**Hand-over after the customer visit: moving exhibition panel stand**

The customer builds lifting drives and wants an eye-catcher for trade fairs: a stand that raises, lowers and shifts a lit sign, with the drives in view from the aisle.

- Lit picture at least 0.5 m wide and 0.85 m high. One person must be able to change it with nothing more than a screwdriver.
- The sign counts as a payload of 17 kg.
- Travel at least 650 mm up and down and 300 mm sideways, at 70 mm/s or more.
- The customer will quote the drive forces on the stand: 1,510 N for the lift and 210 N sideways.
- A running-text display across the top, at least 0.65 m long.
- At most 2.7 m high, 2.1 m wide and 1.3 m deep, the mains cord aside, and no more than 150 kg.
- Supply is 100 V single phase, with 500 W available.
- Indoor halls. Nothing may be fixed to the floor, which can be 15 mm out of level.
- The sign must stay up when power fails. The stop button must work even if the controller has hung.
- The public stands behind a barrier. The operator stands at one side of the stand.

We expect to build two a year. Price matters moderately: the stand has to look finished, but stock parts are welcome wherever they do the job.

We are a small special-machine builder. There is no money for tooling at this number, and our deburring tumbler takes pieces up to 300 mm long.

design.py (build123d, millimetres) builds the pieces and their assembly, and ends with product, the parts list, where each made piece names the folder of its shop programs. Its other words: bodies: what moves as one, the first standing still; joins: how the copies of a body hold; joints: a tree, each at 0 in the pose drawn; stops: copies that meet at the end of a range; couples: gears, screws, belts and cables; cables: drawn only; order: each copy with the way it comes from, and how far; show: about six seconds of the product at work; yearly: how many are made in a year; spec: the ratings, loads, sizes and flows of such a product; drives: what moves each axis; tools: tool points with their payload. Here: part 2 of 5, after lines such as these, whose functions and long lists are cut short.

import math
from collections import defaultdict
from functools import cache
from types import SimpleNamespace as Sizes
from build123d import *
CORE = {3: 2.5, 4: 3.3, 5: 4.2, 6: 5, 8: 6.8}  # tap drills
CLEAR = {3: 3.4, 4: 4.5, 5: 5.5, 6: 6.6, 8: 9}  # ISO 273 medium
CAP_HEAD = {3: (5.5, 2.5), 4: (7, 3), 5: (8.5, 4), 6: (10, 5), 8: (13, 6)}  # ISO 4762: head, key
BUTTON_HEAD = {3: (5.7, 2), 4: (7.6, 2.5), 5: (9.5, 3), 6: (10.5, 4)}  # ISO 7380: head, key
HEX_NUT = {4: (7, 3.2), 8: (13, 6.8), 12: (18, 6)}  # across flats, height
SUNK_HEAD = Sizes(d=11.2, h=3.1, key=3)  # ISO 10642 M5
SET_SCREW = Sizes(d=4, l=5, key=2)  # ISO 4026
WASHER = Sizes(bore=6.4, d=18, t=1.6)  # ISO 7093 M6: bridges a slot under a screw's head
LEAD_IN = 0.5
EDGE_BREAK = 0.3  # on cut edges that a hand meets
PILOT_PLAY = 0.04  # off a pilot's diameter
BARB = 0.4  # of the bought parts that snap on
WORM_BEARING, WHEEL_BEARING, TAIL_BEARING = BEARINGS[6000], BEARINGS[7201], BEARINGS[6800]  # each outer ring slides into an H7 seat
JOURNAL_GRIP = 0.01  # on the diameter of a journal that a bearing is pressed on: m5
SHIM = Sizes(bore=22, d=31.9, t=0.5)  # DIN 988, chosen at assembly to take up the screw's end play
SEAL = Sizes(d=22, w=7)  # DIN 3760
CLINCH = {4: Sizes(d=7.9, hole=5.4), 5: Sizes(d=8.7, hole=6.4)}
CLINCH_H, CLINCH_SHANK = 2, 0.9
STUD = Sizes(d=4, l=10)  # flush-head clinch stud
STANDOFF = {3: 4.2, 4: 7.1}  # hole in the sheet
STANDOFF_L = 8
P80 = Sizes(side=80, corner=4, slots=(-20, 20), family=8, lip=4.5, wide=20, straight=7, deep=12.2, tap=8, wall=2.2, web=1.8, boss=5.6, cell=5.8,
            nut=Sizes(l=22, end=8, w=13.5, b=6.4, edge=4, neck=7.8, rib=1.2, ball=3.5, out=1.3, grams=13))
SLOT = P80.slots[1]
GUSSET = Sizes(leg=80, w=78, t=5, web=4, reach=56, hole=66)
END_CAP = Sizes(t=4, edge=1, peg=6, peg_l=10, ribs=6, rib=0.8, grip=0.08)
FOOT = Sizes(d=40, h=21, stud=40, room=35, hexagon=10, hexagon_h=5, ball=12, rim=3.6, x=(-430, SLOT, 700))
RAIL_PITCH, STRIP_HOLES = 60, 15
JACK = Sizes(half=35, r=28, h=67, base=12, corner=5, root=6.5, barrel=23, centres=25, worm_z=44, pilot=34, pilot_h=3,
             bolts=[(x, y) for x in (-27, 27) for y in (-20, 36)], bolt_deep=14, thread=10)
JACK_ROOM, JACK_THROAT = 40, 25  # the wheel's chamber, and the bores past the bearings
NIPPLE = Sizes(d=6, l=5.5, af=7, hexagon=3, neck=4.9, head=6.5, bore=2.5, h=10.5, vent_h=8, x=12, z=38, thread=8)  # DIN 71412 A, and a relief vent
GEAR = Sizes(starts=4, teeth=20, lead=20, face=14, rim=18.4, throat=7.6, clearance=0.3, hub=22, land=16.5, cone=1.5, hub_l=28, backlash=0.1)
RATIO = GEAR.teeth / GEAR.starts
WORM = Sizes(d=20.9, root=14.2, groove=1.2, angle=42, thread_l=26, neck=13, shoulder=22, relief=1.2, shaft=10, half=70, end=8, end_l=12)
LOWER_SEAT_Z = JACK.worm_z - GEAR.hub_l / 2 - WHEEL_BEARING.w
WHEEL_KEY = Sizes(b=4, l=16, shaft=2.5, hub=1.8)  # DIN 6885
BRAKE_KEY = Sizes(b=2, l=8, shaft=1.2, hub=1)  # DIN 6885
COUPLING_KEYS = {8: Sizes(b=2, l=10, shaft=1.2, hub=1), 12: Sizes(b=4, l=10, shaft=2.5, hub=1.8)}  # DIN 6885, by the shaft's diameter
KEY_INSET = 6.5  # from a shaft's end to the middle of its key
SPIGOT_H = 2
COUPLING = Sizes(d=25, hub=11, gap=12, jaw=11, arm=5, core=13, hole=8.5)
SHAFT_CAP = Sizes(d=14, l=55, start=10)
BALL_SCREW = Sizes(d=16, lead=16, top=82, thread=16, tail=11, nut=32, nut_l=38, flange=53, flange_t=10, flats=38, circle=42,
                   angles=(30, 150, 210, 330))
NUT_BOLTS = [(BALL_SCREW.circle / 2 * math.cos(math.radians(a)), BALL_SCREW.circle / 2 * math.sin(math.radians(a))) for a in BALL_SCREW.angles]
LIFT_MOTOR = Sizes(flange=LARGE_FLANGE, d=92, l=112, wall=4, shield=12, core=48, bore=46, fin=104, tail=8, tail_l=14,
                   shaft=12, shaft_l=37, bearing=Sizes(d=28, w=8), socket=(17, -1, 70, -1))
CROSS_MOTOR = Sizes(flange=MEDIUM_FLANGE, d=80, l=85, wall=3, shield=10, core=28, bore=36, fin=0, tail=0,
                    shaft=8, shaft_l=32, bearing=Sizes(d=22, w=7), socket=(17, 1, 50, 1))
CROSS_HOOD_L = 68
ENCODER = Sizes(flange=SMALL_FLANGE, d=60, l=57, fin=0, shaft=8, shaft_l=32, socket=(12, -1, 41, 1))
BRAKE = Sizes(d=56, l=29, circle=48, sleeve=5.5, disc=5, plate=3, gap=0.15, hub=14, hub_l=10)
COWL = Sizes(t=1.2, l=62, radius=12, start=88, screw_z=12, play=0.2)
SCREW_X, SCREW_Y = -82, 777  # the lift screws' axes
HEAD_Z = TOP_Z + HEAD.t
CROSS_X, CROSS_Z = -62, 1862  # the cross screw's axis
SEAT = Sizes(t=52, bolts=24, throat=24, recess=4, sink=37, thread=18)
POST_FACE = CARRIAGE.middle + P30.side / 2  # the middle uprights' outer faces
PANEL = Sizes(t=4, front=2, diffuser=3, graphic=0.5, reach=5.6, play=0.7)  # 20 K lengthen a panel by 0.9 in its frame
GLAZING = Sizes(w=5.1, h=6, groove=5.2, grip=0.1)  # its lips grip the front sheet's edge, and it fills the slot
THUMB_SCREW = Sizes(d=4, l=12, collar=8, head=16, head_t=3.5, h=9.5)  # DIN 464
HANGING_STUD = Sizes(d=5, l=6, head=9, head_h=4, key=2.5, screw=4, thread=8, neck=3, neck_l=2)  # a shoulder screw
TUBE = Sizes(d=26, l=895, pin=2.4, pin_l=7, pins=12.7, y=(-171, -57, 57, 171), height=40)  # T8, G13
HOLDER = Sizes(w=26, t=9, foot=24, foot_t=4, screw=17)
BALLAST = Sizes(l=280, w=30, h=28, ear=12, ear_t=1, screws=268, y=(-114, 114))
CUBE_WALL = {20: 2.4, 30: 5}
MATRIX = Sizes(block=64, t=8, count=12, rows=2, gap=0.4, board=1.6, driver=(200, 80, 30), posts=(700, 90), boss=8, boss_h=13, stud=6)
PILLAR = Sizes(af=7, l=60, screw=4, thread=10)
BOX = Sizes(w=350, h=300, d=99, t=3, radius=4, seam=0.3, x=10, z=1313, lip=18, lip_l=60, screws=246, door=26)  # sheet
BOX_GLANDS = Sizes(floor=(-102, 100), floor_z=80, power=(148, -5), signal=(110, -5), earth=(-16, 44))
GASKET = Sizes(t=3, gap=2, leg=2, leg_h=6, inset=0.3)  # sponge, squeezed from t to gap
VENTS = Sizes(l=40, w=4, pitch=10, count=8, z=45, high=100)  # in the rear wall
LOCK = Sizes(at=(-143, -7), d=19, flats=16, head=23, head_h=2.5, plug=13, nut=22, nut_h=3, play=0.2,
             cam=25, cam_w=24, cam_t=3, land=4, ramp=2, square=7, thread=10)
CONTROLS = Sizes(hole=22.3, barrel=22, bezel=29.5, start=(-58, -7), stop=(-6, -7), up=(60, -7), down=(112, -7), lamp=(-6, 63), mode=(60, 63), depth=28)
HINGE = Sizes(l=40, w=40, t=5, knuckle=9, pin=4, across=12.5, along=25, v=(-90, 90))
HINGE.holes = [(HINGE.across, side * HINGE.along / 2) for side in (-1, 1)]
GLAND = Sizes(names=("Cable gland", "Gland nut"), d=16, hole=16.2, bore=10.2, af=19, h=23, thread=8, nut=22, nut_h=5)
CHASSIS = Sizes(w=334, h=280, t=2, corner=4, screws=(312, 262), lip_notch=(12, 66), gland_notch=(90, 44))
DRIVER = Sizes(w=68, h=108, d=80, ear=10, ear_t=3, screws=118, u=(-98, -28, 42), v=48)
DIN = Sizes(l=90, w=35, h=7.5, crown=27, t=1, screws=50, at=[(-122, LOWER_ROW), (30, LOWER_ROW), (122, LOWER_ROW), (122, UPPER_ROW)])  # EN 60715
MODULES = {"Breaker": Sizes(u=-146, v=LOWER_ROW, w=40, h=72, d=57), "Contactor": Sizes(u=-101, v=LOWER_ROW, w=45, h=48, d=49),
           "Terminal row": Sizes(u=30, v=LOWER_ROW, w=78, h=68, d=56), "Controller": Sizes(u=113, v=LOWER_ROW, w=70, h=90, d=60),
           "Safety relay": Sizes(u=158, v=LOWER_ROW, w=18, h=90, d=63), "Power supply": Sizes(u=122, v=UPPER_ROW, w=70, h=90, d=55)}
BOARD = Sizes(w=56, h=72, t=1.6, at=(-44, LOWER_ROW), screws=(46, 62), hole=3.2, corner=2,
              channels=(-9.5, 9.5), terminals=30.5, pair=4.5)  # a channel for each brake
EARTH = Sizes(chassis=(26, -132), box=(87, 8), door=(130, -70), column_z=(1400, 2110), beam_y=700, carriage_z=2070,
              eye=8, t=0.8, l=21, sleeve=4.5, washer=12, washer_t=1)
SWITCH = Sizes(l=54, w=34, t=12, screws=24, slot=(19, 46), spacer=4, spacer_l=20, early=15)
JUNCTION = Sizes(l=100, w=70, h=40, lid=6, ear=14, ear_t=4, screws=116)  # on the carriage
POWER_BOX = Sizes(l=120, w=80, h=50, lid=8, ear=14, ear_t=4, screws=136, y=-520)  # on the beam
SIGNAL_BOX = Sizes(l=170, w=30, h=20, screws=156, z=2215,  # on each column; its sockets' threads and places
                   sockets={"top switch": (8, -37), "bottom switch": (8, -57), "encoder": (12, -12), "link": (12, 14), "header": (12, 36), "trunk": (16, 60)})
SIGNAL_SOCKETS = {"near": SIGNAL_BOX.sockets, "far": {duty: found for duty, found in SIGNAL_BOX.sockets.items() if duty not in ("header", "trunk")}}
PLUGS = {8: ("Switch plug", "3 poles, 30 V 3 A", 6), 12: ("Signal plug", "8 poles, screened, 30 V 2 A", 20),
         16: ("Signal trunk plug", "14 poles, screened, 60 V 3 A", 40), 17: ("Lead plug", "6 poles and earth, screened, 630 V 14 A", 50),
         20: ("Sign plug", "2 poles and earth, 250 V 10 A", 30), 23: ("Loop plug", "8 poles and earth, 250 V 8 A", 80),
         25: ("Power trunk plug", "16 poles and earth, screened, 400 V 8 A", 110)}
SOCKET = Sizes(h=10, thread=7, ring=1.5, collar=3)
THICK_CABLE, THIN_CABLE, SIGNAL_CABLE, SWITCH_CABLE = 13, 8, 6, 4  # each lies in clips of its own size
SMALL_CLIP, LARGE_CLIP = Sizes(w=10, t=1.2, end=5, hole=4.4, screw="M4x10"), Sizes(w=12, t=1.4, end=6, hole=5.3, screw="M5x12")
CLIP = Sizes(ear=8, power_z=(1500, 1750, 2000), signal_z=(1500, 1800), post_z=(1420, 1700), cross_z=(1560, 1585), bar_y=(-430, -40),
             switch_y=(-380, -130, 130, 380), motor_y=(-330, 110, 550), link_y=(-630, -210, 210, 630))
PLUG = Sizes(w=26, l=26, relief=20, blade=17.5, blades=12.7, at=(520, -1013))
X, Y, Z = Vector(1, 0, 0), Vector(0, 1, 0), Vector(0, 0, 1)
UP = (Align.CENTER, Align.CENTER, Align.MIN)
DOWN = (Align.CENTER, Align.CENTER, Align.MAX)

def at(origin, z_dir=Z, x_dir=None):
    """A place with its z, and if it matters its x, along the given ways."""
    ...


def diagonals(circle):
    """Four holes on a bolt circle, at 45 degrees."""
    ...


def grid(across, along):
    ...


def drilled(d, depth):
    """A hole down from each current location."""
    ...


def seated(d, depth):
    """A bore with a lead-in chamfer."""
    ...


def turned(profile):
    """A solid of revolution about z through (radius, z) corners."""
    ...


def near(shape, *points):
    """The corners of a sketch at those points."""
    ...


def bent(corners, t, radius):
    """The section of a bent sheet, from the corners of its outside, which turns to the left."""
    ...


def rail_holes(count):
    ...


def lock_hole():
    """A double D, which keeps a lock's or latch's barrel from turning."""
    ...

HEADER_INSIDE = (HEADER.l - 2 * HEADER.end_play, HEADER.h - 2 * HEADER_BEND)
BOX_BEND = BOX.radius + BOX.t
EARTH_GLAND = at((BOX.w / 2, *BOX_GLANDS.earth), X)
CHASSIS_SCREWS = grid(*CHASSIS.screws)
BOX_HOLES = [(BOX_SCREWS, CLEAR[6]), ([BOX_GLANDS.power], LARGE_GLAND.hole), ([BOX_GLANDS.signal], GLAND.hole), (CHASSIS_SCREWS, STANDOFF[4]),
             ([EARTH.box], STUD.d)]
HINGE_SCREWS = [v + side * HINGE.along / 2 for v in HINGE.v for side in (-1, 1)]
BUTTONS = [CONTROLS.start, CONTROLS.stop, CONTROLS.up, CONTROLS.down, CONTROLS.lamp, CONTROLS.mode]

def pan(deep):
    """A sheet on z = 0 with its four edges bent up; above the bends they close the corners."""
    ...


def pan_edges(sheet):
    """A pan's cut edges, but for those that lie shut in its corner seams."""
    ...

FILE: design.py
def make_box_body():
    with BuildPart() as body:
        add(pan(BOX.d))
        with Locations((-BOX.w / 2, LOCK.at[1], BOX.d)):  # reliefs beside the lip that the lock's cam holds
            Box(2 * BOX.t, BOX.lip_l + 4 * BOX.t, 2 * BOX_BEND, align=DOWN, mode=Mode.SUBTRACT)
        with BuildSketch(Plane.XZ.offset(-LOCK.at[1])):
            add(bent([(BOX.lip - BOX.w / 2, BOX.d), (-BOX.w / 2, BOX.d), (-BOX.w / 2, BOX.d - 3 * BOX_BEND)], BOX.t, BOX.radius))
        extrude(amount=BOX.lip_l / 2, both=True)
        for points, d in BOX_HOLES:
            with Locations(*[(u, v, BOX.t) for u, v in points]):
                drilled(d, BOX.t)
        with Locations(EARTH_GLAND, *[at((u, -BOX.h / 2, BOX_GLANDS.floor_z), -Y) for u in BOX_GLANDS.floor]):
            drilled(GLAND.hole, BOX.t)
        with Locations(*[at((BOX.w / 2, v, BOX.d - HINGE.across), X) for v in HINGE_SCREWS]):
            drilled(CLINCH[5].hole, BOX.t)
        with BuildSketch(Plane.YZ.offset(BOX.w / 2)):
            with Locations(*[(side * VENTS.high, VENTS.z) for side in (-1, 1)]):
                with GridLocations(VENTS.pitch, 1, VENTS.count, 1):
                    SlotOverall(VENTS.l, VENTS.w, rotation=90)
        extrude(amount=-BOX.t, mode=Mode.SUBTRACT)
        chamfer(body.edges(Select.LAST).group_by(Axis.X)[-1], EDGE_BREAK)  # the vents' mouths
        chamfer(pan_edges(body), EDGE_BREAK)
    return body.part


def make_box_door():
    """Its face is z = 0 and its rim points to +z; seen from inside, so that y points down."""
    with BuildPart() as door:
        add(pan(BOX.door - GASKET.gap))
        with BuildSketch():
            add(lock_hole().moved(Pos(LOCK.at[0], -LOCK.at[1])))
            with Locations(*[(u, -v) for u, v in BUTTONS]):
                Circle(CONTROLS.hole / 2)
            with Locations((EARTH.door[0], -EARTH.door[1])):  # a flush stud
                Circle(STUD.d / 2)
        extrude(amount=BOX.t, mode=Mode.SUBTRACT)
        with Locations(*[at((BOX.w / 2, v, BOX.door - HINGE.across), X) for v in HINGE_SCREWS]):
            drilled(CLINCH[5].hole, BOX.t)
        chamfer(pan_edges(door), EDGE_BREAK)
    return door.part


DRIVER_SCREWS = [(u, DRIVER.v + side * DRIVER.screws / 2) for u in DRIVER.u for side in (-1, 1)]
DIN_SCREWS = [(u + side * DIN.screws / 2, v) for u, v in DIN.at for side in (-1, 1)]
BOARD_SCREWS = [(BOARD.at[0] + u, BOARD.at[1] + v) for u, v in grid(*BOARD.screws)]
CHASSIS_THREADS = DRIVER_SCREWS + DIN_SCREWS + [EARTH.chassis]


def make_mounting_plate():
    """Carries the control gear; it is notched for the lock's lip and for the glands"""
    with BuildPart() as plate:
        with BuildSketch() as outline:
            Rectangle(CHASSIS.w, CHASSIS.h)
            for side, v, (deep, wide) in ((-1, LOCK.at[1], CHASSIS.lip_notch), (1, BOX_GLANDS.power[1], CHASSIS.gland_notch)):
                with Locations((side * CHASSIS.w / 2, v)):
                    Rectangle(2 * deep, wide, mode=Mode.SUBTRACT)
            fillet(outline.vertices(), CHASSIS.corner)
            for points, d in ((CHASSIS_SCREWS, CLEAR[4]), (CHASSIS_THREADS, CLINCH[4].hole), (BOARD_SCREWS, STANDOFF[3])):
                with Locations(*points):
                    Circle(d / 2, mode=Mode.SUBTRACT)
        extrude(amount=CHASSIS.t)
    return plate.part


def make_relay_board():
    """Switches each brake by itself"""
    with BuildPart() as board:
        with BuildSketch():
            RectangleRounded(BOARD.w, BOARD.h, BOARD.corner)
            with GridLocations(*BOARD.screws, 2, 2):
                Circle(BOARD.hole / 2, mode=Mode.SUBTRACT)
        extrude(amount=BOARD.t)
    return board.part


# ======== Bought fasteners
def socket(key, top, depth):
    with BuildPart() as part:
        with BuildSketch(Plane.XY.offset(top)):
            RegularPolygon(key / 2, 6, major_radius=False)
        extrude(amount=-depth)
    return part.part


@cache
def make_cap_screw(d, length):
    head, key = CAP_HEAD[d]
    with BuildPart() as screw:
        add(turned([(0, -length), (0.38 * d, -length), (d / 2, 0.12 * d - length), (d / 2, 0), (head / 2, 0), (head / 2, 0.9 * d), (0.45 * head, d), (0, d)]))
        add(socket(key, d, 0.55 * d), mode=Mode.SUBTRACT)
    return screw.part


@cache
def make_button_screw(d, length):
    head, key = BUTTON_HEAD[d]
    with BuildPart() as screw:
        add(turned([(0, -length), (0.38 * d, -length), (d / 2, 0.12 * d - length), (d / 2, 0), (head / 2, 0), (head / 2, 0.08 * d),
                    (0.42 * head, 0.3 * d), (0.28 * head, 0.55 * d), (0, 0.55 * d)]))
        add(socket(key, 0.55 * d, 0.35 * d), mode=Mode.SUBTRACT)
    return screw.part


def make_sunk_screw(d, length):
    with BuildPart() as screw:
        add(turned([(0, -length), (0.38 * d, -length), (d / 2, 0.12 * d - length), (d / 2, -SUNK_HEAD.h), (SUNK_HEAD.d / 2, 0), (0, 0)]))
        add(socket(SUNK_HEAD.key, 0, 0.45 * d), mode=Mode.SUBTRACT)
    return screw.part


def make_set_screw():
    with BuildPart() as screw:
        Cylinder(SET_SCREW.d / 2, SET_SCREW.l, align=DOWN)
        chamfer(screw.edges().sort_by(Axis.Z)[0], 0.45)
        add(socket(SET_SCREW.key, 0, SET_SCREW.key), mode=Mode.SUBTRACT)
    return screw.part


def make_thumb_screw():
    """Its knurl is left out"""
    s = THUMB_SCREW
    return turned([(0, -s.l), (s.d / 2 - LEAD_IN, -s.l), (s.d / 2, LEAD_IN - s.l), (s.d / 2, 0), (s.collar / 2, 0), (s.collar / 2, s.h - s.head_t),
                   (s.head / 2, s.h - s.head_t), (s.head / 2, s.h), (0, s.h)])


def make_hanging_stud():
    s = HANGING_STUD
    top = s.l + s.head_h
    with BuildPart() as stud:
        add(turned([(0, -s.thread), (s.screw / 2, -s.thread), (s.screw / 2, -s.neck_l), (s.neck / 2, -s.neck_l), (s.neck / 2, 0), (s.d / 2, 0), (s.d / 2, s.l),
                    (s.head / 2, s.l), (s.head / 2, top - LEAD_IN), (s.head / 2 - LEAD_IN, top), (0, top)]))
        add(socket(s.key, top, s.head_h / 2), mode=Mode.SUBTRACT)
    return stud.part


def make_pillar():
    with BuildPart() as pillar:
        add(socket(PILLAR.af, PILLAR.l, PILLAR.l), rotation=(0, 0, 30))
        with Locations(at((0, 0, 0), -Z), at((0, 0, PILLAR.l))):
            drilled(PILLAR.screw, PILLAR.thread)
    return pillar.part


def hex_nut(d, flats, high):
    with BuildPart() as nut:
        with BuildSketch():
            RegularPolygon(flats / 2, 6, major_radius=False)
            Circle(d / 2, mode=Mode.SUBTRACT)
        extrude(amount=high)
    return nut.part


def make_nut(d):
    return hex_nut(d, *HEX_NUT[d])


def ring(bore, d, high, low=0):
    return turned([(bore / 2, low), (d / 2, low), (d / 2, low + high), (bore / 2, low + high)])


def make_slot_nut(p, d):
    """Its shoulders bear under the slot's lips on z = 0; the slot runs along x."""
    n = p.nut
    right = [(n.w / 2 - n.b + n.edge, -n.b), (n.w / 2, -n.edge), (n.w / 2, 0), (n.neck / 2, 0), (n.neck / 2, n.rib)]
    with BuildPart() as nut:
        with BuildSketch(Plane.YZ.offset(-n.end)):
            Polygon(*right, *[(-u, v) for u, v in reversed(right)], align=None)
        extrude(amount=n.l)
        with Locations((n.l - n.end - n.ball / 2 - 0.6, 0, n.ball / 2 - n.b - n.out)):
            Sphere(n.ball / 2)
        Hole(d / 2)
    return nut.part


def make_washer():
    return ring(WASHER.bore, WASHER.d, WASHER.t)


def make_clinch_nut(d):
    c = CLINCH[d]
    return turned([(d / 2, -CLINCH_SHANK), (c.hole / 2, -CLINCH_SHANK), (c.hole / 2, 0), (c.d / 2, 0), (c.d / 2, CLINCH_H), (d / 2, CLINCH_H)])


def make_stud():
    return turned([(0, 0), (STUD.d / 2, 0), (STUD.d / 2, STUD.l - LEAD_IN), (STUD.d / 2 - LEAD_IN, STUD.l), (0, STUD.l)])


def make_standoff(d):
    return ring(d, STANDOFF[d], STANDOFF_L)


def make_key(key):
    with BuildPart() as part:
        with BuildSketch():
            SlotOverall(key.l, key.b)
        extrude(amount=key.b)
    return part.part


def ball_row(bearing, play=0):
    """The balls, drawn as one bead on the outer ring"""
    with BuildPart() as row:
        with Locations((0, 0, bearing.w / 2)):
            Torus(bearing.split / 2 + bearing.w / 8, bearing.w / 4 + play)
    return row.part


def make_inner_ring(bearing):
    with BuildPart() as inner:
        add(ring(bearing.bore, bearing.split, bearing.w))
        add(ball_row(bearing, 0.03), mode=Mode.SUBTRACT)
    return inner.part


def make_outer_ring(bearing):
    with BuildPart() as outer:
        add(ring(bearing.split + 0.2, bearing.d, bearing.w))
        add(ball_row(bearing))
    return outer.part


def make_shim():
    return ring(SHIM.bore, SHIM.d, SHIM.t)


def make_lip_seal():
    """The air side is z = 0."""
    shaft, out = WORM.shaft / 2, SEAL.d / 2
    return turned([(shaft + 1, 0), (out, 0), (out, SEAL.w), (out - 1.5, SEAL.w), (out - 1.5, 1.5), (shaft + 2, 1.5), (shaft + 2, SEAL.w - 1),
                   (shaft, SEAL.w - 1.5), (shaft, SEAL.w - 2.5)])


# ======== Bought frame fittings
def gusset_section():
    g = GUSSET
    inside = g.reach - g.web * math.sqrt(2)
    with BuildSketch() as section:
        Polygon((0, 0), (g.leg, 0), (g.leg, g.t), (g.reach, g.t), (g.t, g.reach), (g.t, g.leg), (0, g.leg), align=None)
        Polygon((g.t, g.t), (inside, g.t), (g.t, inside), align=None, mode=Mode.SUBTRACT)
        fillet(near(section, (g.leg, g.t), (g.t, g.leg), (g.t, g.t), (inside, g.t), (g.t, inside), (0, 0)), g.web / 2)
    return section.sketch


GUSSET_HOLES = [(Vector(0, 0, z) + along * GUSSET.hole + out * GUSSET.t, out) for along, out in ((X, Y), (Y, X)) for z in P80.slots]


def make_gusset():
    with BuildPart() as gusset:
        extrude(gusset_section(), amount=GUSSET.w / 2, both=True)
        with Locations(*[at(point, out) for point, out in GUSSET_HOLES]):
            drilled(CLEAR[8], GUSSET.t)
    return gusset.part


def cap_peg():
    """A peg down from z = 0 with crush ribs, which taper off at its tip"""
    c, crest = END_CAP, (CORE[P80.tap] + END_CAP.grip) / 2
    with BuildPart() as peg:
        with BuildSketch():
            Circle(c.peg / 2)
            with PolarLocations(c.peg / 2, c.ribs):
                Rectangle(c.peg / 2, c.rib)
        extrude(amount=-c.peg_l)
        add(turned([(0, 0), (0, -c.peg_l), (crest - c.edge, -c.peg_l), (crest, 2 * c.edge - c.peg_l), (crest, 0)]), mode=Mode.INTERSECT)
    return peg.part


def make_end_cap():
    """Its ribs are 7.2 across as sold, and are drawn as they sit crushed in the cores"""
    peg = cap_peg()
    with BuildPart() as cap:
        with BuildSketch():
            RectangleRounded(P80.side, P80.side, P80.corner)
        extrude(amount=END_CAP.t)
        chamfer(cap.edges().group_by(Axis.Z)[-1], END_CAP.edge)
        with GridLocations(2 * SLOT, 2 * SLOT, 2, 2):
            add(peg)
    return cap.part


def make_foot_stud():
    with BuildPart() as stud:
        Cylinder(8 / 2, FOOT.stud, align=UP)
        add(socket(FOOT.hexagon, 0, FOOT.hexagon_h))
        with Locations((0, 0, 3 + FOOT.ball / 2 - FOOT.h)):
            Sphere(FOOT.ball / 2)
            Cylinder(0.29 * FOOT.ball, FOOT.h - FOOT.ball, align=UP)
    return stud.part


def make_foot_base():
    ball = 3 + FOOT.ball / 2 - FOOT.h
    top = ball + 0.24 * FOOT.ball
    with BuildPart() as base:
        add(turned([(0, -FOOT.h), (FOOT.d / 2, -FOOT.h), (FOOT.d / 2, FOOT.rim - FOOT.h), (0.85 * FOOT.ball, top - 0.2 * FOOT.ball),
                    (0.72 * FOOT.ball, top), (0, top)]))
        with Locations((0, 0, ball)):
            Sphere(FOOT.ball / 2 + 0.02, mode=Mode.SUBTRACT)
    return base.part


def make_corner_cube(p, ways):
    """Joins profiles that leave its +x, +y (and +z) faces; each screw goes in from the face opposite."""
    with BuildPart() as cube:
        Box(p.side, p.side, p.side)
        fillet(cube.edges(), 1)
        with Locations(*[at(way * -p.side / 2, -way) for way in (X, Y, Z)[:ways]]):
            drilled(BUTTON_HEAD[p.tap][0] + 0.5, p.side - CUBE_WALL[p.side])
            drilled(CLEAR[p.tap], p.side)
    return cube.part


def make_glazing_strip(opening):
    """A channel along z that opens to +y."""
    with BuildPart() as strip:
        with BuildSketch():
            Rectangle(GLAZING.w, GLAZING.h, align=(Align.CENTER, Align.MAX))
            Rectangle(PANEL.front - GLAZING.grip, GLAZING.groove, align=(Align.CENTER, Align.MAX), mode=Mode.SUBTRACT)
        extrude(amount=opening / 2 - PANEL.play, both=True)
    return strip.part


def make_buffer(b):
    """Rubber between two steel plates, drawn as one piece"""
    with BuildPart() as buffer:
        Cylinder(b.d / 2, b.h, align=UP)
        fillet(buffer.edges().sort_by(Axis.Z)[-1], b.plate)
        Cylinder(b.screw / 2, b.stud, align=DOWN)
    return buffer.part


# ======== Bought guides and drive parts
def rail_section(rail, play=0):
    w, n, h = rail.w / 2 + play, rail.waist / 2 + play, rail.h
    right = [(w, -play), (w, 0.45 * h), (n, 0.58 * h), (n, 0.68 * h), (w, 0.8 * h), (w, 0.95 * h + play), (w - 0.05 * h, h + play)]
    with BuildSketch(Plane.YZ) as section:
        Polygon(*right, *[(-u, v) for u, v in reversed(right)], align=None)
    return section.sketch


def make_rail(rail):
    with BuildPart() as part:
        extrude(rail_section(rail), amount=rail.l / 2, both=True)
        with Locations((0, 0, rail.h)):
            with GridLocations(RAIL_PITCH, 1, rail.holes, 1):
                CounterBoreHole(rail.hole / 2, rail.head / 2, rail.sink)
    return part.part


def make_guide_block(rail):
    with BuildPart() as block:
        with Locations((0, 0, rail.gap)):
            Box(rail.steel_l, rail.block_w, rail.top - rail.gap, align=UP)
            Box(rail.block_l, rail.block_w - 1, rail.top - rail.gap - 1, align=UP)
        extrude(rail_section(rail, 0.05), amount=rail.block_l, both=True, mode=Mode.SUBTRACT)
        with Locations(*[(x, y, rail.top) for x, y in grid(rail.along, rail.across)]):
            drilled(rail.screw, rail.deep)
    return block.part


def keyway(key, d, z, way):
    """The room of a parallel key in a shaft along z, on the side that way points to."""
    return at(way * (d / 2 - key.shaft) + Z * z, way, Z)


def worm_profile():
    """Half the blank, from the middle out."""
    w, e = WORM, LEAD_IN
    return [(w.d / 2, w.thread_l / 2 - 1), (w.d / 2 - 1, w.thread_l / 2), (w.neck / 2 + e, w.thread_l / 2), (w.neck / 2, w.thread_l / 2 + e),
            (w.neck / 2, w.shoulder), (w.shaft / 2, w.shoulder), (w.shaft / 2, w.half - w.end_l - 2 * e), (w.shaft / 2 - e / 2, w.half - w.end_l),
            (w.end / 2, w.half - w.end_l), (w.end / 2, w.half - e), (w.end / 2 - e, w.half), (0, w.half)]


def make_worm():
    """Four starts, right-handed, with a keyway for the coupling at each end"""
    w, pitch, key = WORM, GEAR.lead / GEAR.starts, COUPLING_KEYS[WORM.end]
    high = w.d / 2 + 0.3
    mouth = w.groove / 2 + (high - w.root / 2) * math.tan(math.radians(w.angle / 2))
    with BuildPart() as groove:
        with BuildLine() as path:
            Helix(GEAR.lead, GEAR.lead, w.root / 2)
        with BuildSketch(Plane.XZ):
            Polygon((w.root / 2, -w.groove / 2), (high, -mouth), (high, mouth), (w.root / 2, w.groove / 2), align=None)
        sweep(path=path.line, is_frenet=True)
    with BuildPart() as worm:
        add(turned([(r, -z) for r, z in reversed(worm_profile())] + worm_profile()))
        for k in range(-7, 3):
            if k * pitch + GEAR.lead > -w.thread_l / 2 - mouth and k * pitch < w.thread_l / 2 + mouth:
                add(groove.part.moved(Pos(0, 0, k * pitch)), mode=Mode.SUBTRACT)
        add(groove.part.moved(Pos(0, 0, 3 * pitch)), mode=Mode.SUBTRACT)
        with Locations(*[at((0, 0, side * w.shoulder), Z * side) for side in (-1, 1)]):  # bearing seats, with a relief for the grinding wheel
            Cylinder((w.shaft + JOURNAL_GRIP) / 2, WORM_BEARING.w, align=UP)
            Torus(w.shaft / 2, w.relief / 2, align=UP, mode=Mode.SUBTRACT)
        with Locations(*[keyway(key, w.end, side * (w.half - KEY_INSET), -Y) for side in (-1, 1)]):
            add(make_key(key), mode=Mode.SUBTRACT)
    return worm.part


WHEEL_R = GEAR.lead * RATIO / math.tau


def tooth_gap(z):
    """A gap of the wheel at that height: all that the worm's thread sweeps while the two turn together."""
    root = JACK.centres - math.sqrt((WORM.d / 2 + GEAR.clearance) ** 2 - z ** 2)

    def swept(r, side, turn):
        across = JACK.centres - r * math.cos(turn)
        groove = WORM.groove + (2 * math.hypot(across, z) - WORM.root) * math.tan(math.radians(WORM.angle / 2))
        along = side * (GEAR.lead / GEAR.starts - groove + GEAR.backlash) / 2 + GEAR.lead * math.atan2(z, across) / math.tau
        return turn + (along - r * math.sin(turn)) / WHEEL_R

    def flank(r, side):
        widest = max(side * swept(r, side, math.acos(root / r) * k / 40) for k in range(-40, 41))
        return Vector(r, 0).rotate(Axis.Z, math.degrees(side * widest))

    radii = [root + high for high in (0, GEAR.clearance, 1, 2, 3, 4)]
    with BuildSketch(Plane.XY.offset(z)) as gap:
        with BuildLine():
            for side in (-1, 1):
                Spline(*[flank(r, side) for r in radii])
            for r in (radii[0], radii[-1]):
                Line(flank(r, -1), flank(r, 1))
        make_face()
    return gap.sketch


def hub_profile(side):
    """One end of the wheel's hub, from its face inward; the face bears on the bearing's inner ring only."""
    return [(GEAR.land / 2, side * GEAR.hub_l / 2), (GEAR.hub / 2, side * (GEAR.hub_l / 2 - GEAR.cone))]


def make_worm_wheel():
    """A throated rim that wraps the worm, on a keyed hub"""
    with BuildPart() as gap:
        loft([tooth_gap((GEAR.face / 2 + 0.4) * k / 4) for k in range(-4, 5)])
    with BuildPart() as wheel:
        with BuildSketch(Plane.XZ):
            Rectangle(GEAR.rim, GEAR.face, align=(Align.MIN, Align.CENTER))
            with Locations((JACK.centres, 0)):
                Circle(GEAR.throat, mode=Mode.SUBTRACT)
        revolve(axis=Axis.Z)
        with PolarLocations(0, GEAR.teeth, 180 / GEAR.teeth):
            add(gap.part, mode=Mode.SUBTRACT)
        add(turned([(0, -GEAR.hub_l / 2), *hub_profile(-1), *hub_profile(1)[::-1], (0, GEAR.hub_l / 2)]))
        with Locations(at((0, 0, GEAR.hub_l / 2)), at((0, 0, -GEAR.hub_l / 2), -Z)):
            seated(WHEEL_BEARING.bore, GEAR.hub_l)
        Box(WHEEL_BEARING.bore / 2 + WHEEL_KEY.hub, WHEEL_KEY.b, GEAR.hub_l, align=(Align.MIN, Align.CENTER, Align.CENTER), mode=Mode.SUBTRACT)
    return wheel.part


def make_grease():
    """The first charge, which is packed under the wheel"""
    with BuildPart() as grease:
        add(ring(GEAR.hub + 2, JACK_ROOM, (GEAR.hub_l - GEAR.face) / 2 - LEAD_IN))
        with Locations(at((0, JACK.centres, GEAR.hub_l / 2), X)):
            Cylinder(WORM.d / 2 + LEAD_IN, JACK_ROOM, mode=Mode.SUBTRACT)
    return grease.part


def port_fitting(top):
    """A hexagon on a short thread, with that profile above it; it seats on z = 0."""
    n = NIPPLE
    with BuildPart() as fitting:
        add(turned([(0, -n.l), (n.d / 2 - LEAD_IN, -n.l), (n.d / 2, LEAD_IN - n.l), (n.d / 2, n.hexagon), *top]))
        add(socket(n.af, n.hexagon, n.hexagon), rotation=(0, 0, 30))
        with Locations((0, 0, n.hexagon)):
            drilled(n.bore, n.l + n.hexagon)
    return fitting.part


def make_grease_nipple():
    n = NIPPLE
    return port_fitting([(n.neck / 2, n.h - 6), (n.neck / 2, n.h - 4.7), (n.head / 2, n.h - 3.7), (n.head / 2, n.h - 2.6), (n.head / 4, n.h), (0, n.h)])


def make_relief_vent():
    n = NIPPLE
    return port_fitting([(n.d / 2, n.vent_h - 1), (n.d / 2 - 1, n.vent_h), (0, n.vent_h)])


def make_ball_screw(length):
    """In the jack's coordinates; the thread is drawn at its major diameter."""
    s, journal, tail = BALL_SCREW, WHEEL_BEARING.bore / 2, (TAIL_BEARING.bore + JOURNAL_GRIP) / 2
    with BuildPart() as screw:
        add(turned([(0, -length - s.tail), (tail - LEAD_IN, -length - s.tail), (tail, LEAD_IN - length - s.tail), (tail, -length), (tail + 1, -length),
                    (s.d / 2, 2 - length),
                    (s.d / 2, LOWER_SEAT_Z), (journal, LOWER_SEAT_Z), (journal, s.top - LEAD_IN), (journal - LEAD_IN, s.top), (0, s.top)]))
        add(make_key(WHEEL_KEY).moved(keyway(WHEEL_KEY, WHEEL_BEARING.bore, JACK.worm_z, -Y)), mode=Mode.SUBTRACT)
    return screw.part


def make_ball_nut():
    """Its flange seats on z = 0, and its body points to +z."""
    s = BALL_SCREW
    with BuildPart() as nut:
        with BuildSketch():
            Circle(s.flange / 2)
            Rectangle(s.flange, s.flats, mode=Mode.INTERSECT)
            with Locations(*NUT_BOLTS):
                Circle(CLEAR[4] / 2, mode=Mode.SUBTRACT)
        extrude(amount=-s.flange_t)
        Cylinder(s.nut / 2 - 0.01, s.nut_l - s.flange_t, align=UP)
        chamfer(nut.edges().sort_by(Axis.Z)[-1], 0.8)
        Hole(s.d / 2 + 0.05)
    return nut.part


def make_coupling_hub(bore):
    """Its back is z = 0; the keyway and the set screw over it lie at +y."""
    c, key = COUPLING, COUPLING_KEYS[bore]
    with BuildPart() as hub:
        add(ring(bore, c.d, c.hub))
        chamfer(hub.edges().filter_by(GeomType.CIRCLE).group_by(Axis.Z)[0], 0.3)
        with BuildSketch(Plane.XY.offset(c.hub)):
            with Locations(*[(side * (c.arm + c.d) / 2, side * (c.arm + c.d) / 2) for side in (-1, 1)]):
                Rectangle(c.d, c.d)
            Circle(c.d / 2, mode=Mode.INTERSECT)
            Circle(c.core / 2, mode=Mode.SUBTRACT)
        extrude(amount=c.jaw)
        chamfer(hub.edges().group_by(Axis.Z)[-1].filter_by(GeomType.LINE), LEAD_IN)
        Box(key.b, bore / 2 + key.hub, c.hub, align=(Align.CENTER, Align.MIN, Align.MIN), mode=Mode.SUBTRACT)
        with Locations(at((0, c.d / 2, c.hub / 2), Y)):
            drilled(SET_SCREW.d, c.d / 2)
    return hub.part


def make_coupling_spider():
    """Drawn as thick as over its spacing nubs"""
    c = COUPLING
    with BuildPart() as spider:
        with BuildSketch():
            Rectangle(c.d, c.arm)
            Rectangle(c.arm, c.d)
            Circle(c.core / 2)
            Circle(c.d / 2 - LEAD_IN, mode=Mode.INTERSECT)
            Circle(c.hole / 2, mode=Mode.SUBTRACT)
        extrude(amount=c.gap)
    return spider.part


def make_shaft_cap():
    """Soft vinyl, drawn as it sits stretched on the shaft."""
    with BuildPart() as cap:
        Cylinder(SHAFT_CAP.d / 2, SHAFT_CAP.l, align=UP)
        fillet(cap.edges().sort_by(Axis.Z)[-1], 3)
        Cylinder(WORM.shaft / 2 - 0.02, SHAFT_CAP.l - 3, align=UP, mode=Mode.SUBTRACT)
    return cap.part


def socket_of(m):
    """A motor's or encoder's socket: its thread, and its foot with z outward and x the way that the lead leaves."""
    d, side, z, way = m.socket
    return d, at((0, side * max(m.d, m.fin) / 2, z), Y * side, Z * way)


def sockets(found, root=0):
    """Threaded sockets, from their threads and feet."""
    for d, foot in found:
        with Locations(foot * Pos(0, 0, SOCKET.h)):
            Cylinder(d / 2, SOCKET.h + root, align=DOWN)


def flanged_case(m):
    """A round case on a square flange, with the socket of its lead."""
    f = m.flange
    with BuildPart() as case:
        with BuildSketch():
            Circle(f.d / 2)
            Rectangle(f.side, f.side, mode=Mode.INTERSECT)
            with Locations(*diagonals(f.circle)):
                Circle(CLEAR[f.screw] / 2, mode=Mode.SUBTRACT)
        extrude(amount=f.t)
        Cylinder((f.spigot - PILOT_PLAY) / 2, SPIGOT_H, align=DOWN)
        Cylinder(m.d / 2 - 0.5, m.l, align=UP)
        chamfer(case.edges().sort_by(Axis.Z)[-1], 1)
        sockets([socket_of(m)], m.d / 4)
    return case.part


def make_motor_case(m):
    with BuildPart() as case:
        add(flanged_case(m))
        if m.fin:  # cooling fins, which leave the flange screws free; the two wide ones take the cowl's screws
            with BuildSketch(Plane.XY.offset(2 * m.flange.t)):
                for angle in (side + lean for side in (0, 90, 180, 270) for lean in (-28, -15, 0, 15, 28)):
                    Rectangle(m.fin / 2, 10 if angle % 180 == 0 else 3, align=(Align.MIN, Align.CENTER), rotation=angle)
                Circle(m.fin / 2, mode=Mode.INTERSECT)
            extrude(amount=m.l - 2 * m.flange.t - 2)
            with Locations(*[at((side * m.fin / 2, 0, COWL.start + COWL.screw_z), X * side) for side in (-1, 1)]):
                drilled(4, 9)
            with Locations((0, 0, m.l)):
                with PolarLocations(BRAKE.circle / 2, 3, 90):
                    drilled(3, 8)
        with Locations((0, 0, m.shield)):
            Cylinder(m.d / 2 - m.wall, m.l - 2 * m.shield, align=UP, mode=Mode.SUBTRACT)
        with Locations((0, 0, m.l / 2)):
            Cylinder(m.bearing.d / 2, m.l - 2 * m.shield + 2 * m.bearing.w, mode=Mode.SUBTRACT)
        Hole(m.shaft / 2 + 0.5)
    return case.part


def make_motor_stator(m):
    """The laminated core and the end turns of its winding."""
    bore, out, low, high = m.bore / 2, m.d / 2 - m.wall, (m.l - m.core) / 2, (m.l + m.core) / 2
    turn = low - m.shield - 3
    return turned([(bore, low), (bore + 2, low), (bore + 4, low - turn), (out - 5, low - turn), (out - 3, low), (out, low),
                   (out, high), (out - 3, high), (out - 5, high + turn), (bore + 4, high + turn), (bore + 2, high), (bore, high)])


def drive_shaft(m, top):
    key = COUPLING_KEYS[m.shaft]
    with BuildPart() as shaft:
        with Locations((0, 0, -m.shaft_l)):
            Cylinder(m.shaft / 2, m.shaft_l + top, align=UP)
            chamfer(shaft.edges().sort_by(Axis.Z)[0], LEAD_IN)
        add(make_key(key).moved(keyway(key, m.shaft, KEY_INSET - m.shaft_l, Y)), mode=Mode.SUBTRACT)
    return shaft.part


def make_motor_rotor(m):
    with BuildPart() as rotor:
        add(drive_shaft(m, m.l - 1))
        with Locations((0, 0, m.l / 2)):
            Cylinder(m.bore / 2 - 0.3, m.core)
            Cylinder(m.bore / 2 - 2, m.core + 10)
            Cylinder(m.shaft / 2 + 1.5, m.l - 2 * m.shield - 0.1)
        if m.tail:
            Cylinder(m.tail / 2, m.l + m.tail_l, align=UP)
            add(make_key(BRAKE_KEY).moved(keyway(BRAKE_KEY, m.tail, m.l + BRAKE.hub_l / 2, Y)), mode=Mode.SUBTRACT)
    return rotor.part


def make_motor_bearing(m):
    return ring(m.shaft + 0.04, m.bearing.d, m.bearing.w)


def make_motor_hood():
    """The cross motor's black rear housing."""
    with BuildPart() as hood:
        Cylinder(CROSS_MOTOR.d / 2, CROSS_HOOD_L, align=UP)
        fillet(hood.edges().sort_by(Axis.Z)[-1], 4)
        Cylinder(CROSS_MOTOR.d / 2 - CROSS_MOTOR.wall, CROSS_HOOD_L - CROSS_MOTOR.wall, align=UP, mode=Mode.SUBTRACT)
    return hood.part


def make_encoder_case():
    with BuildPart() as case:
        add(flanged_case(ENCODER))
        with Locations((0, 0, ENCODER.l / 2)):
            drilled(ENCODER.shaft + 0.04, ENCODER.l)
            Cylinder(ENCODER.d / 2 - 8, 2.1, mode=Mode.SUBTRACT)
    return case.part


def make_encoder_shaft():
    with BuildPart() as shaft:
        add(drive_shaft(ENCODER, ENCODER.l / 2))
        with Locations((0, 0, ENCODER.l / 2)):
            Cylinder(ENCODER.d / 2 - 9, 2)  # the code disc
    return shaft.part


def make_brake_body():
    b = BRAKE
    low = b.disc + b.plate + b.gap
    with BuildPart() as body:
        add(ring(b.hub + 1, b.d, b.l - low, low))
        with PolarLocations(b.circle / 2, 3, 90):
            Cylinder(b.sleeve / 2, b.l, align=UP)
            Cylinder(3.2 / 2, b.l, align=UP, mode=Mode.SUBTRACT)
    return body.part


def make_brake_plate():
    b = BRAKE
    with BuildPart() as plate:
        add(ring(b.hub + 1, b.d - 1, b.plate, b.disc))
        with PolarLocations(b.circle / 2, 3, 90):
            Hole(b.sleeve / 2 + 0.05)
    return plate.part


def make_brake_disc():
    b = BRAKE
    with BuildPart() as disc:
        add(ring(LIFT_MOTOR.tail, b.circle - b.sleeve - 2, b.disc))
        add(ring(LIFT_MOTOR.tail, b.hub, b.hub_l))
        Box(BRAKE_KEY.b, LIFT_MOTOR.tail / 2 + BRAKE_KEY.hub, b.hub_l, align=(Align.CENTER, Align.MIN, Align.MIN), mode=Mode.SUBTRACT)
    return disc.part

# ======== Bought electrics
def make_limit_switch():
    """It senses at x = 0 and lies on z = 0."""
    s = SWITCH
    with BuildPart() as switch:
        Box(s.l, s.w, s.t, align=(Align.MIN, Align.CENTER, Align.MIN))
        chamfer(switch.edges().filter_by(Axis.Z), 1.5)
        with Locations(*[(x, side * s.screws / 2) for x in s.slot for side in (-1, 1)]):
            Hole(CLEAR[4] / 2)
    return switch.part


def eared_box(l, w, h, ear, ear_t, screws, hole):
    """A case on z = 0 with a fixing ear at each end of x."""
    with BuildPart() as case:
        Box(l, w, h, align=UP)
        chamfer(case.edges().group_by(Axis.Z)[-1], 1.5)
        Box(screws + ear, w / 2, ear_t, align=UP)
        with GridLocations(screws, 1, 2, 1):
            Hole(hole / 2)
    return case.part


# Sockets (thread and foot, with x the way that the lead leaves) and tapped gland entries lie in the walls, so that the lids come off free
JUNCTION.sockets = {"loop": (23, at((JUNCTION.l / 2, 20, 21), X, Y)), "sign": (20, at((27, -JUNCTION.w / 2, 20), -Y, -X)),
                    "far switch": (8, at((-JUNCTION.l / 2, -24, 11), -X, -Y)), "near switch": (8, at((-JUNCTION.l / 2, -24, 29), -X, -Y))}
JUNCTION.glands = {"earth": at((-JUNCTION.l / 2, 22, 20), -X)}
POWER_BOX.sockets = {"trunk": (25, at((-POWER_BOX.l / 2, -22, 25), -X, -Y))}
POWER_BOX.glands = {"earth": at((-POWER_BOX.l / 2, 22, 25), -X), "far motor": at((POWER_BOX.l / 2, 22, 25), X),
                    "near motor": at((-30, POWER_BOX.w / 2, 25), Y), "cross motor": at((10, POWER_BOX.w / 2, 25), Y)}


def make_junction_box(j):
    """Drawn solid, with its lid's seam and screw wells"""
    with BuildPart() as case:
        add(eared_box(j.l, j.w, j.h, j.ear, j.ear_t, j.screws, CLEAR[5]))
        with BuildSketch(Plane.XY.offset(j.h - j.lid)):
            Rectangle(j.l, j.w)
            Rectangle(j.l - 1, j.w - 1, mode=Mode.SUBTRACT)
        extrude(amount=0.5, mode=Mode.SUBTRACT)
        with Locations(*[(x, y, j.h) for x, y in grid(j.l - j.ear, j.w - j.ear)]):
            drilled(7, 2)
        sockets(j.sockets.values())
        with Locations(*j.glands.values()):
            drilled(GLAND.d, GLAND.thread + 2)
    return case.part


def make_signal_box(side):
    """A potted distributor that lies along x, with its sockets on top."""
    b = SIGNAL_BOX
    with BuildPart() as case:
        Box(b.l, b.w, b.h, align=UP)
        chamfer(case.edges().group_by(Axis.Z)[-1], 1.5)
        with GridLocations(b.screws, 1, 2, 1):
            Hole(CLEAR[4] / 2)
        sockets([(d, at((x, 0, b.h))) for d, x in SIGNAL_SOCKETS[side].values()])
    return case.part


def plug_outlet(d):
    """Where the lead leaves a plug, z along it."""
    return at((2 * d, 0, SOCKET.collar + d / 2), X)


def make_plug(d):
    """An angled plug, whose ring screws over a socket that ends on z = 0."""
    s, r, top = SOCKET, d / 2, SOCKET.collar + d
    with BuildPart() as plug:
        add(turned([(0, 0), (r, 0), (r, -s.thread), (r + s.ring, -s.thread), (r + s.ring, s.collar - 1), (r, s.collar), (r, top - LEAD_IN), (r - LEAD_IN, top),
                    (0, top)]))
        with Locations(plug_outlet(d)):
            Cone(r - 1, 0.6 * r, 2 * d, align=DOWN)
    return plug.part


def make_ballast():
    b = BALLAST
    return eared_box(b.l - 2 * b.ear, b.w, b.h, b.ear, b.ear_t, b.screws, CLEAR[4])


def make_motor_drive():
    d = DRIVER
    with BuildPart() as drive:
        add(eared_box(d.h, d.w, d.d, d.ear, d.ear_t, d.screws, CLEAR[4]))
        with Locations((0, 0, d.ear_t)):  # the heat sink's channels
            with GridLocations(1, 8, 1, 8):
                Box(d.h, 5, d.d / 8, align=UP, mode=Mode.SUBTRACT)
        with Locations(*[(side * (d.h / 2 - 6), 0, d.d) for side in (-1, 1)]):  # the terminals' steps
            Box(12, d.w - 12, 8, align=DOWN, mode=Mode.SUBTRACT)
    return drive.part


def make_tube():
    with BuildPart() as tube:
        Cylinder(TUBE.d / 2, TUBE.l)
        with GridLocations(TUBE.pins, 1, 2, 1):
            Cylinder(TUBE.pin / 2, TUBE.l + 2 * TUBE.pin_l)
    return tube.part


def make_lamp_holder():
    """Stands on z = 0; the tube ends on y = 0, and its pins come down the slit."""
    h = HOLDER
    with BuildPart() as holder:
        with BuildSketch(Plane.XZ):
            Rectangle(h.w, TUBE.height, align=(Align.CENTER, Align.MIN))
            with Locations((0, TUBE.height)):
                Circle(h.w / 2)
        extrude(amount=-h.t)
        Box(h.w, h.foot, h.foot_t, align=(Align.CENTER, Align.MIN, Align.MIN))
        with Locations((0, 0, TUBE.height - TUBE.pins / 2 - TUBE.pin / 2)):
            Box(TUBE.pin, TUBE.pin_l + 0.5, TUBE.pins + TUBE.pin, align=(Align.CENTER, Align.MIN, Align.MIN), mode=Mode.SUBTRACT)
            Box(TUBE.pin - 2 * BARB, TUBE.pin_l + 0.5, h.w, align=(Align.CENTER, Align.MIN, Align.MIN), mode=Mode.SUBTRACT)
        with Locations((0, h.screw)):
            Hole(CLEAR[4] / 2)
    return holder.part


def make_led_matrix():
    """The header's display module: LED blocks on +z, its driver and four fixing studs behind."""
    m = MATRIX
    with BuildPart() as board:
        Box(*HEADER_INSIDE, m.board, align=DOWN)
        with GridLocations(m.block, m.block, m.count, m.rows):
            Box(m.block - m.gap, m.block - m.gap, m.t, align=UP)
        with Locations((0, 0, -m.board)):
            Box(*m.driver, align=DOWN)
            with GridLocations(*m.posts, 2, 2):
                Cylinder(m.boss / 2, m.boss_h, align=DOWN)
                Cylinder(PILLAR.screw / 2, m.boss_h + m.stud, align=DOWN)
    return board.part


def make_gland(g):
    with BuildPart() as gland:
        add(hex_nut(g.bore, g.af, 5))
        add(ring(g.bore, g.d, g.thread + 7, -g.thread))
        add(hex_nut(g.bore, g.af, g.h - 14).moved(Pos(0, 0, 7)))
        add(turned([(g.bore / 2, g.h - 7), (g.af / 2 - 0.2, g.h - 7), (g.af / 2 - 0.7, g.h - 3), (g.bore / 2 + 1.5, g.h), (g.bore / 2, g.h)]))
    return gland.part


def make_gland_nut(g):
    return hex_nut(g.d, g.nut, g.nut_h)


def clip_for(d):
    return LARGE_CLIP if d == THICK_CABLE else SMALL_CLIP


def clip_screw(d):
    """How far a clip's screw stands from its cable."""
    return d / 2 + CLIP.ear


def make_cable_clip(d):
    """The cable runs along y; the screw is at +x."""
    c = clip_for(d)
    with BuildPart() as clip:
        with BuildSketch(Plane.XZ):
            Rectangle(clip_screw(d) + c.end, 2 * c.t, align=Align.MIN)
            with Locations((0, d / 2 + c.t)):
                Circle(d / 2 + c.t)
                Circle(d / 2, mode=Mode.SUBTRACT)
        extrude(amount=c.w / 2, both=True)
        with Locations((clip_screw(d), 0)):
            Hole(c.hole / 2)
    return clip.part


def control(front):
    """A 22 mm panel control: its bezel seats on z = 0, and its contact block passes the hole."""
    c = CONTROLS
    return turned([(0, -c.depth), (c.barrel / 2 - 1, -c.depth), (c.barrel / 2 - 1, -16), (c.barrel / 2, -16), (c.barrel / 2, 0), (c.bezel / 2, 0),
                   (c.bezel / 2, 7), *front])


def make_push_button():
    return control([(13, 10), (11.5, 10), (11.5, 8), (11, 8), (11, 10.5), (0, 11)])


def make_stop_button():
    return control([(9, 9), (9, 14), (15, 15), (15, 21), (11, 25), (0, 26)])


def make_pilot_lamp():
    return control([(13, 10), (8, 12), (0, 12.5)])


def make_selector():
    with BuildPart() as selector:
        add(control([(12, 9), (11.5, 12), (0, 12)]))
        with BuildSketch(Plane.XY.offset(12)):
            SlotOverall(28, 8, rotation=60)
        extrude(amount=13)
    return selector.part


def make_control_nut():
    with BuildPart() as nut:
        with BuildSketch():
            RegularPolygon(CONTROLS.bezel / 2, 8)
            Circle(CONTROLS.barrel / 2, mode=Mode.SUBTRACT)
        extrude(amount=5)
    return nut.part


def make_lock_barrel(grip):
    k = LOCK
    with BuildPart() as barrel:
        Cylinder(k.d / 2, grip - k.play, align=DOWN)
        Box(k.d, k.flats, grip, align=DOWN, mode=Mode.INTERSECT)
        Cylinder(k.head / 2, k.head_h, align=UP)
        Hole(k.plug / 2 + 0.03)
    return barrel.part


def make_lock_plug(grip, wing):
    """Outside it has a wing grip and a keyway, or a slot for a screwdriver; inside, a square and a thread for the cam."""
    k, collar = LOCK, LOCK.head_h + 0.05
    with BuildPart() as plug:
        with Locations((0, 0, collar)):
            Cylinder(k.plug / 2, collar + grip, align=DOWN)
            Cylinder(k.d / 2, 2, align=UP)
        if wing:
            with BuildSketch(Plane.XY.offset(collar + 2)):
                SlotOverall(34, 7, rotation=90)
            extrude(amount=10)
            with Locations((0, 0, collar + 12)):
                Box(2.3, 7.8, 16, align=DOWN, mode=Mode.SUBTRACT)
        else:
            with Locations((0, 0, collar + 2)):
                Box(10, 2, 4, align=DOWN, mode=Mode.SUBTRACT)
        with Locations((0, 0, -grip)):
            Box(k.square, k.square, k.cam_t - k.play, align=DOWN)
        with Locations(at((0, 0, k.play - k.cam_t - grip), -Z)):
            drilled(4, k.thread)
    return plug.part


def make_lock_cam():
    """It points to -x, and bears with z = 0; both edges of its tongue are ramps of 1 in 5."""
    k = LOCK
    with BuildPart() as cam:
        with BuildSketch():
            with Locations(((k.cam_w / 2 - k.cam) / 2, 0)):
                SlotOverall(k.cam + k.cam_w / 2, k.cam_w)
            Rectangle(k.square + 0.05, k.square + 0.05, mode=Mode.SUBTRACT)
        extrude(amount=-k.cam_t)
        with BuildSketch(Plane.YZ.offset(-k.plug / 2)):
            Polygon((k.land / 2, 0), (k.cam_w / 2, -k.ramp), (k.cam_w, -k.ramp), (k.cam_w, 0), align=None)
            mirror(about=Plane.YZ)
        extrude(amount=-k.cam, mode=Mode.SUBTRACT)
    return cam.part


def make_door_gasket():
    """An L-section stuck into the door's rim, in the door's coordinates; it is drawn unsqueezed."""
    g, inside = GASKET, 2 * (BOX.t + GASKET.leg)
    with BuildPart() as gasket:
        for edge, high in ((g.inset, g.t), (BOX.t, -g.leg_h)):
            with BuildSketch(Plane.XY.offset(BOX.door - g.gap)):
                Rectangle(BOX.w - 2 * edge, BOX.h - 2 * edge)
                Rectangle(BOX.w - inside, BOX.h - inside, mode=Mode.SUBTRACT)
            extrude(amount=high)
    return gasket.part


def make_lock_nut():
    return hex_nut(LOCK.d, LOCK.nut, LOCK.nut_h)


def make_hinge_leaf(h, side):
    """The pin runs along y; the fixed leaf (side -1) has the outer knuckles and the pin."""
    knuckles = [(-h.l / 3, h.l / 3), (h.l / 3, h.l / 3)] if side < 0 else [(0, h.l / 3 - 0.15)]
    with BuildPart() as leaf:
        with Locations((side * (h.w + h.knuckle + 0.4) / 4, 0, 0)):
            Box((h.w - h.knuckle - 0.4) / 2, h.l, h.t, align=UP)
        for y, wide in knuckles:
            with Locations((side * h.knuckle / 2, y, 0)):
                Box(h.knuckle - 0.2, wide, h.t, align=UP)
            with Locations(at((0, y, h.t), Y)):
                Cylinder(h.knuckle / 2, wide)
        with Locations(at((0, 0, h.t), Y)):
            Cylinder(h.pin / 2 + 0.03 * (side > 0), h.l, mode=Mode.ADD if side < 0 else Mode.SUBTRACT)
        with Locations(*[(side * x, y, h.t) for x, y in h.holes]):
            CounterSinkHole(CLEAR[5] / 2, SUNK_HEAD.d / 2, counter_sink_angle=90)
    return leaf.part


def make_din_rail():
    d = DIN
    with BuildPart() as rail:
        with BuildSketch(Plane.YZ):
            Rectangle(d.crown, d.h, align=(Align.CENTER, Align.MIN))
            with Locations((0, d.h)):
                Rectangle(d.w, d.t, align=(Align.CENTER, Align.MAX))
            with Locations((0, d.t)):
                Rectangle(d.crown - 2 * d.t, d.h, align=(Align.CENTER, Align.MIN), mode=Mode.SUBTRACT)
        extrude(amount=d.l / 2, both=True)
        with GridLocations(d.screws, 1, 2, 1):
            Hole(CLEAR[4] / 2)
    return rail.part


def make_module(name):
    """A unit whose foot clips round the DIN rail's lips; the rail's top is z = 0."""
    m = MODULES[name]
    with BuildPart() as module:
        with BuildSketch(Plane.YZ):
            with Locations((0, -4)):
                Rectangle(m.h, m.d - 14, align=(Align.CENTER, Align.MIN))
                Rectangle(m.h / 2, m.d, align=(Align.CENTER, Align.MIN))
            Rectangle(DIN.w, DIN.t, align=(Align.CENTER, Align.MAX), mode=Mode.SUBTRACT)
            Rectangle(DIN.w - 2 * BARB, 4, align=(Align.CENTER, Align.MAX), mode=Mode.SUBTRACT)
        extrude(amount=m.w / 2, both=True)
        with Locations(*[(0, side * (m.h / 2 - 6), m.d - 18) for side in (-1, 1)]):  # terminal screws
            pitch = 4.2 if name == "Terminal row" else 9
            with GridLocations(pitch, 1, int(m.w // pitch), 1):
                drilled(round(0.6 * pitch), 4)
    return module.part


def make_earth_tag():
    """A crimped ring terminal on z = 0; its wire leaves along +x."""
    e = EARTH
    with BuildPart() as tag:
        add(ring(4.3, e.eye, e.t))
        with Locations((e.eye / 2 - 1, 0)):
            Box(e.eye / 2 + 1, e.sleeve - 1, e.t, align=(Align.MIN, Align.CENTER, Align.MIN))
        with Locations(at((e.l - e.eye / 2, 0, e.sleeve / 2), X)):
            Cylinder(e.sleeve / 2, e.l - 1.4 * e.eye, align=DOWN)
    return tag.part


def make_earth_washer():
    return ring(4.3, EARTH.washer, EARTH.washer_t)


def make_mains_plug():
    """The cord leaves along +z."""
    p = PLUG
    with BuildPart() as plug:
        Box(p.w, p.w, p.l, align=UP)
        fillet(plug.edges().filter_by(Axis.Z), 5)
        with Locations((0, 0, p.l)):
            Cone(8, 5.5, p.relief, align=UP)
        with Locations(*[(side * p.blades / 2, 5, 0) for side in (-1, 1)]):
            Box(1.5, 6.35, p.blade, align=DOWN)
        with Locations((0, -6.9, 0)):
            Cylinder(4.75 / 2, p.blade + 3, align=DOWN)
    return plug.part


# ======== Where each copy stands, and the order in which it goes in
places, bodies, joins, groups = defaultdict(list), defaultdict(list), [], []
SIDES = {"near": -1, "far": 1}


def put(piece, place, body):
    places[piece].append(place)
    bodies[body].append(f"{piece}-{len(places[piece])}")
    return bodies[body][-1]


def axis_of(place, way=Z):
    """One of a place's own directions, in the stand's frame."""
    return (place * Pos(way)).position - place.position


def xyz(vector):
    return [round(value, 3) + 0.0 for value in vector]


def on(place, points, z=0, way=Z):
    """Places at (x, y) points of a piece."""
    return [place * at((x, y, z), way) for x, y in points]


class Bench:
    """A sub-assembly and the steps that build it. Its copies belong to one body, unless another is named."""

    def __init__(self, name, body):
        self.name, self.body, self.steps = name, body, []

    def step(self, copies, way=None, travel=0, **how):
        self.steps.append({"put": copies, **({"from": xyz(way), "travel": travel} if way else {}), **how})
        return copies

    def fit(self, piece, place, way=None, travel=0, body=None, **how):
        return self.step([put(piece, place, body or self.body)], way, travel, **how)[0]

    def fit_all(self, piece, spots, travel, body=None, way=None):
        """Copies that come down their own z axes, or all one way."""
        batches = defaultdict(list)
        for spot in spots:
            batches[tuple(xyz(way or axis_of(spot)))].append(put(piece, spot, body or self.body))
        return [copy for way, copies in batches.items() for copy in self.step(copies, Vector(way), travel)]

    def add(self, other, way=None, travel=0, **how):
        groups.append({"group": other.name, "steps": other.steps})
        self.step(["@" + other.name], way, travel, **how)

    def bar(self, piece, profile, length, place, way=None, travel=0):
        """A length of profile; the nuts that it gets later are slid into its slots first."""
        loaded = Bench(f"{piece.lower()} {len(places[piece]) + 1}", self.body)
        copy = loaded.fit(piece, place)
        nuts = loaded.step([], axis_of(place), length + 10)
        self.add(loaded, way, travel)
        return Sizes(copy=copy, profile=profile, nuts=nuts, body=self.body, along=axis_of(place), middle=(place * Pos(0, 0, length / 2)).position)

    def screws(self, size, spots, into=None, through=0, body=None):
        """Screws such as "Screw M6x20"; into a bar, each gets a slot nut behind the work that it goes through."""
        d, length = map(int, size.split("M")[-1].split("x"))
        for spot in spots if into else ():
            slot_nut(into, d, spot * Pos(0, 0, -through))
        return self.fit_all(size, spots, length + 10, body)

    def bearing(self, number, place, way, travel, turns_with):
        rings = [put(f"Bearing {number} outer ring", place, self.body), put(f"Bearing {number} inner ring", place, turns_with)]
        return self.step(rings, way, travel)


def slot_nut(into, d, face):
    """Under the lips at a place on a bar's face, with its long side toward the bar's middle."""
    along = into.along * math.copysign(1, (into.middle - face.position).dot(into.along))
    place = at(face.position - axis_of(face) * into.profile.lip, axis_of(face), along)
    into.nuts.append(put(f"Slot nut {into.profile.family} M{d}", place, into.body))


def fit_gusset(bench, corner, first, first_bar, second, second_bar):
    """Its legs lie along two ways from the corner, each on the bar that runs that way."""
    place = at(corner, first.cross(second), first)
    bench.fit("Gusset", place, (first + second).normalized(), 30)
    for out, into in ((Y, first_bar), (X, second_bar)):
        bench.screws("Screw M8x16", [place * at(point, way) for point, way in GUSSET_HOLES if way == out], into, GUSSET.t)


def fit_rail(bench, name, rail, place, into, screw, blocks, carries):
    """A rail on one nut strip, or on two with a slot nut between, and its blocks, which are run on from the end."""
    shift = (rail.holes - STRIP_HOLES) / 2 * RAIL_PITCH
    into.nuts += [put(f"{name} nut strip", place * Pos(x, 0, -into.profile.lip), into.body) for x in sorted({-shift, shift})]
    if shift:
        slot_nut(into, rail.screw, place)
    bench.fit(f"{name} rail", place, axis_of(place), 30)
    bench.screws(screw, on(place, [(x, 0) for x in rail_holes(rail.holes)], rail.h - rail.sink))
    spots = [place * Pos(x, 0, 0) for x in blocks]
    bench.fit_all(f"{name} block", spots, rail.l, carries, axis_of(place, X))
    return spots


def fit_gland(bench, place, wall, g=GLAND):
    bench.fit(g.names[0], place, axis_of(place), 20)
    bench.fit(g.names[1], place * at((0, 0, -wall), -Z), axis_of(place, -Z), 12)


def fit_earth(bench, place, size, into=None):
    bench.fit("Earth washer", place, axis_of(place), 10)
    bench.fit("Earth tag", place * Pos(0, 0, EARTH.washer_t), axis_of(place), 10)
    bench.screws(size, [place * Pos(0, 0, EARTH.washer_t + EARTH.t)], into, EARTH.washer_t + EARTH.t)


def fit_earth_stud(bench, sheet, t, place):
    """A stud pressed into a sheet from outside, with its tag and nut; the place lies on the outside and points in."""
    joins.append([bench.fit("Earth stud", place, axis_of(place, -Z), 15), sheet, "press"])
    for piece, z in (("Earth washer", 0), ("Earth tag", EARTH.washer_t), ("Nut M4", EARTH.washer_t + EARTH.t)):
        bench.fit(piece, place * Pos(0, 0, t + z), axis_of(place), 12)


def fit_clinch_nuts(bench, sheet, d, spots):
    joins.extend([nut, sheet, "press"] for nut in bench.fit_all(f"Clinch nut M{d}", spots, 10))


def fit_through_screws(bench, size, spots):
    """Screws through a 30 x 30 profile, each on a washer that bridges the slot."""
    bench.fit_all("Washer", spots, 10)
    bench.screws(size, [spot * Pos(0, 0, WASHER.t) for spot in spots])


def fit_clip(bench, d, face, into=None):
    """A cable clip whose screw stands at that place."""
    c = clip_for(d)
    bench.fit(f"Cable clip {d}", face * Pos(-clip_screw(d), 0, 0), axis_of(face), 20)
    bench.screws(f"Button screw {c.screw}", [face * Pos(0, 0, 2 * c.t)], into, 2 * c.t)


def fit_plug(bench, base, d, foot):
    """A plug on a socket of the unit at base; gives the place where its lead leaves."""
    place = base * foot * Pos(0, 0, SOCKET.h)
    bench.fit_all(PLUGS[d][0], [place], 10)
    return place * plug_outlet(d)


def fit_lock(bench, piece, place, wall, grip, body):
    """A quarter-turn lock or latch in a sheet; its plug and cam are that body."""
    unit = bench.step([put(f"{piece} barrel", place, bench.body), put(f"{piece} plug", place, body)], axis_of(place), 40)
    bench.fit_all("Lock nut", [place * at((0, 0, -wall), -Z)], 30)
    bench.fit("Lock cam", place * Pos(0, 0, -grip), axis_of(place, -Z), 10, body)
    bench.screws("Button screw M4x8", [place * at((0, 0, -grip - LOCK.cam_t), -Z)], body=body)
    return unit


def fit_switch(bench, place, into, slot, size, spacer=0):
    bench.fit("Limit switch", place, axis_of(place), 20)
    bench.screws(size, on(place, [(slot, side * SWITCH.screws / 2) for side in (-1, 1)], SWITCH.t), into, SWITCH.t + spacer)


# ---- Screw jacks
JACKS = {"near": at((SCREW_X, -SCREW_Y, HEAD_Z)), "far": at((SCREW_X, SCREW_Y, HEAD_Z), Z, -X),
         "cross": at((CROSS_X, -POST_FACE - SEAT.t, CROSS_Z), -Y, Z)}
gearing = {name: Sizes() for name in JACKS}


def fit_housing(bench, name):
    jack = JACKS[name]
    gearing[name].housing = bench.fit("Jack housing", jack, axis_of(jack), 20)
    bench.bearing(7201, jack * Pos(0, 0, LOWER_SEAT_Z), axis_of(jack), 60, f"{name} screw")
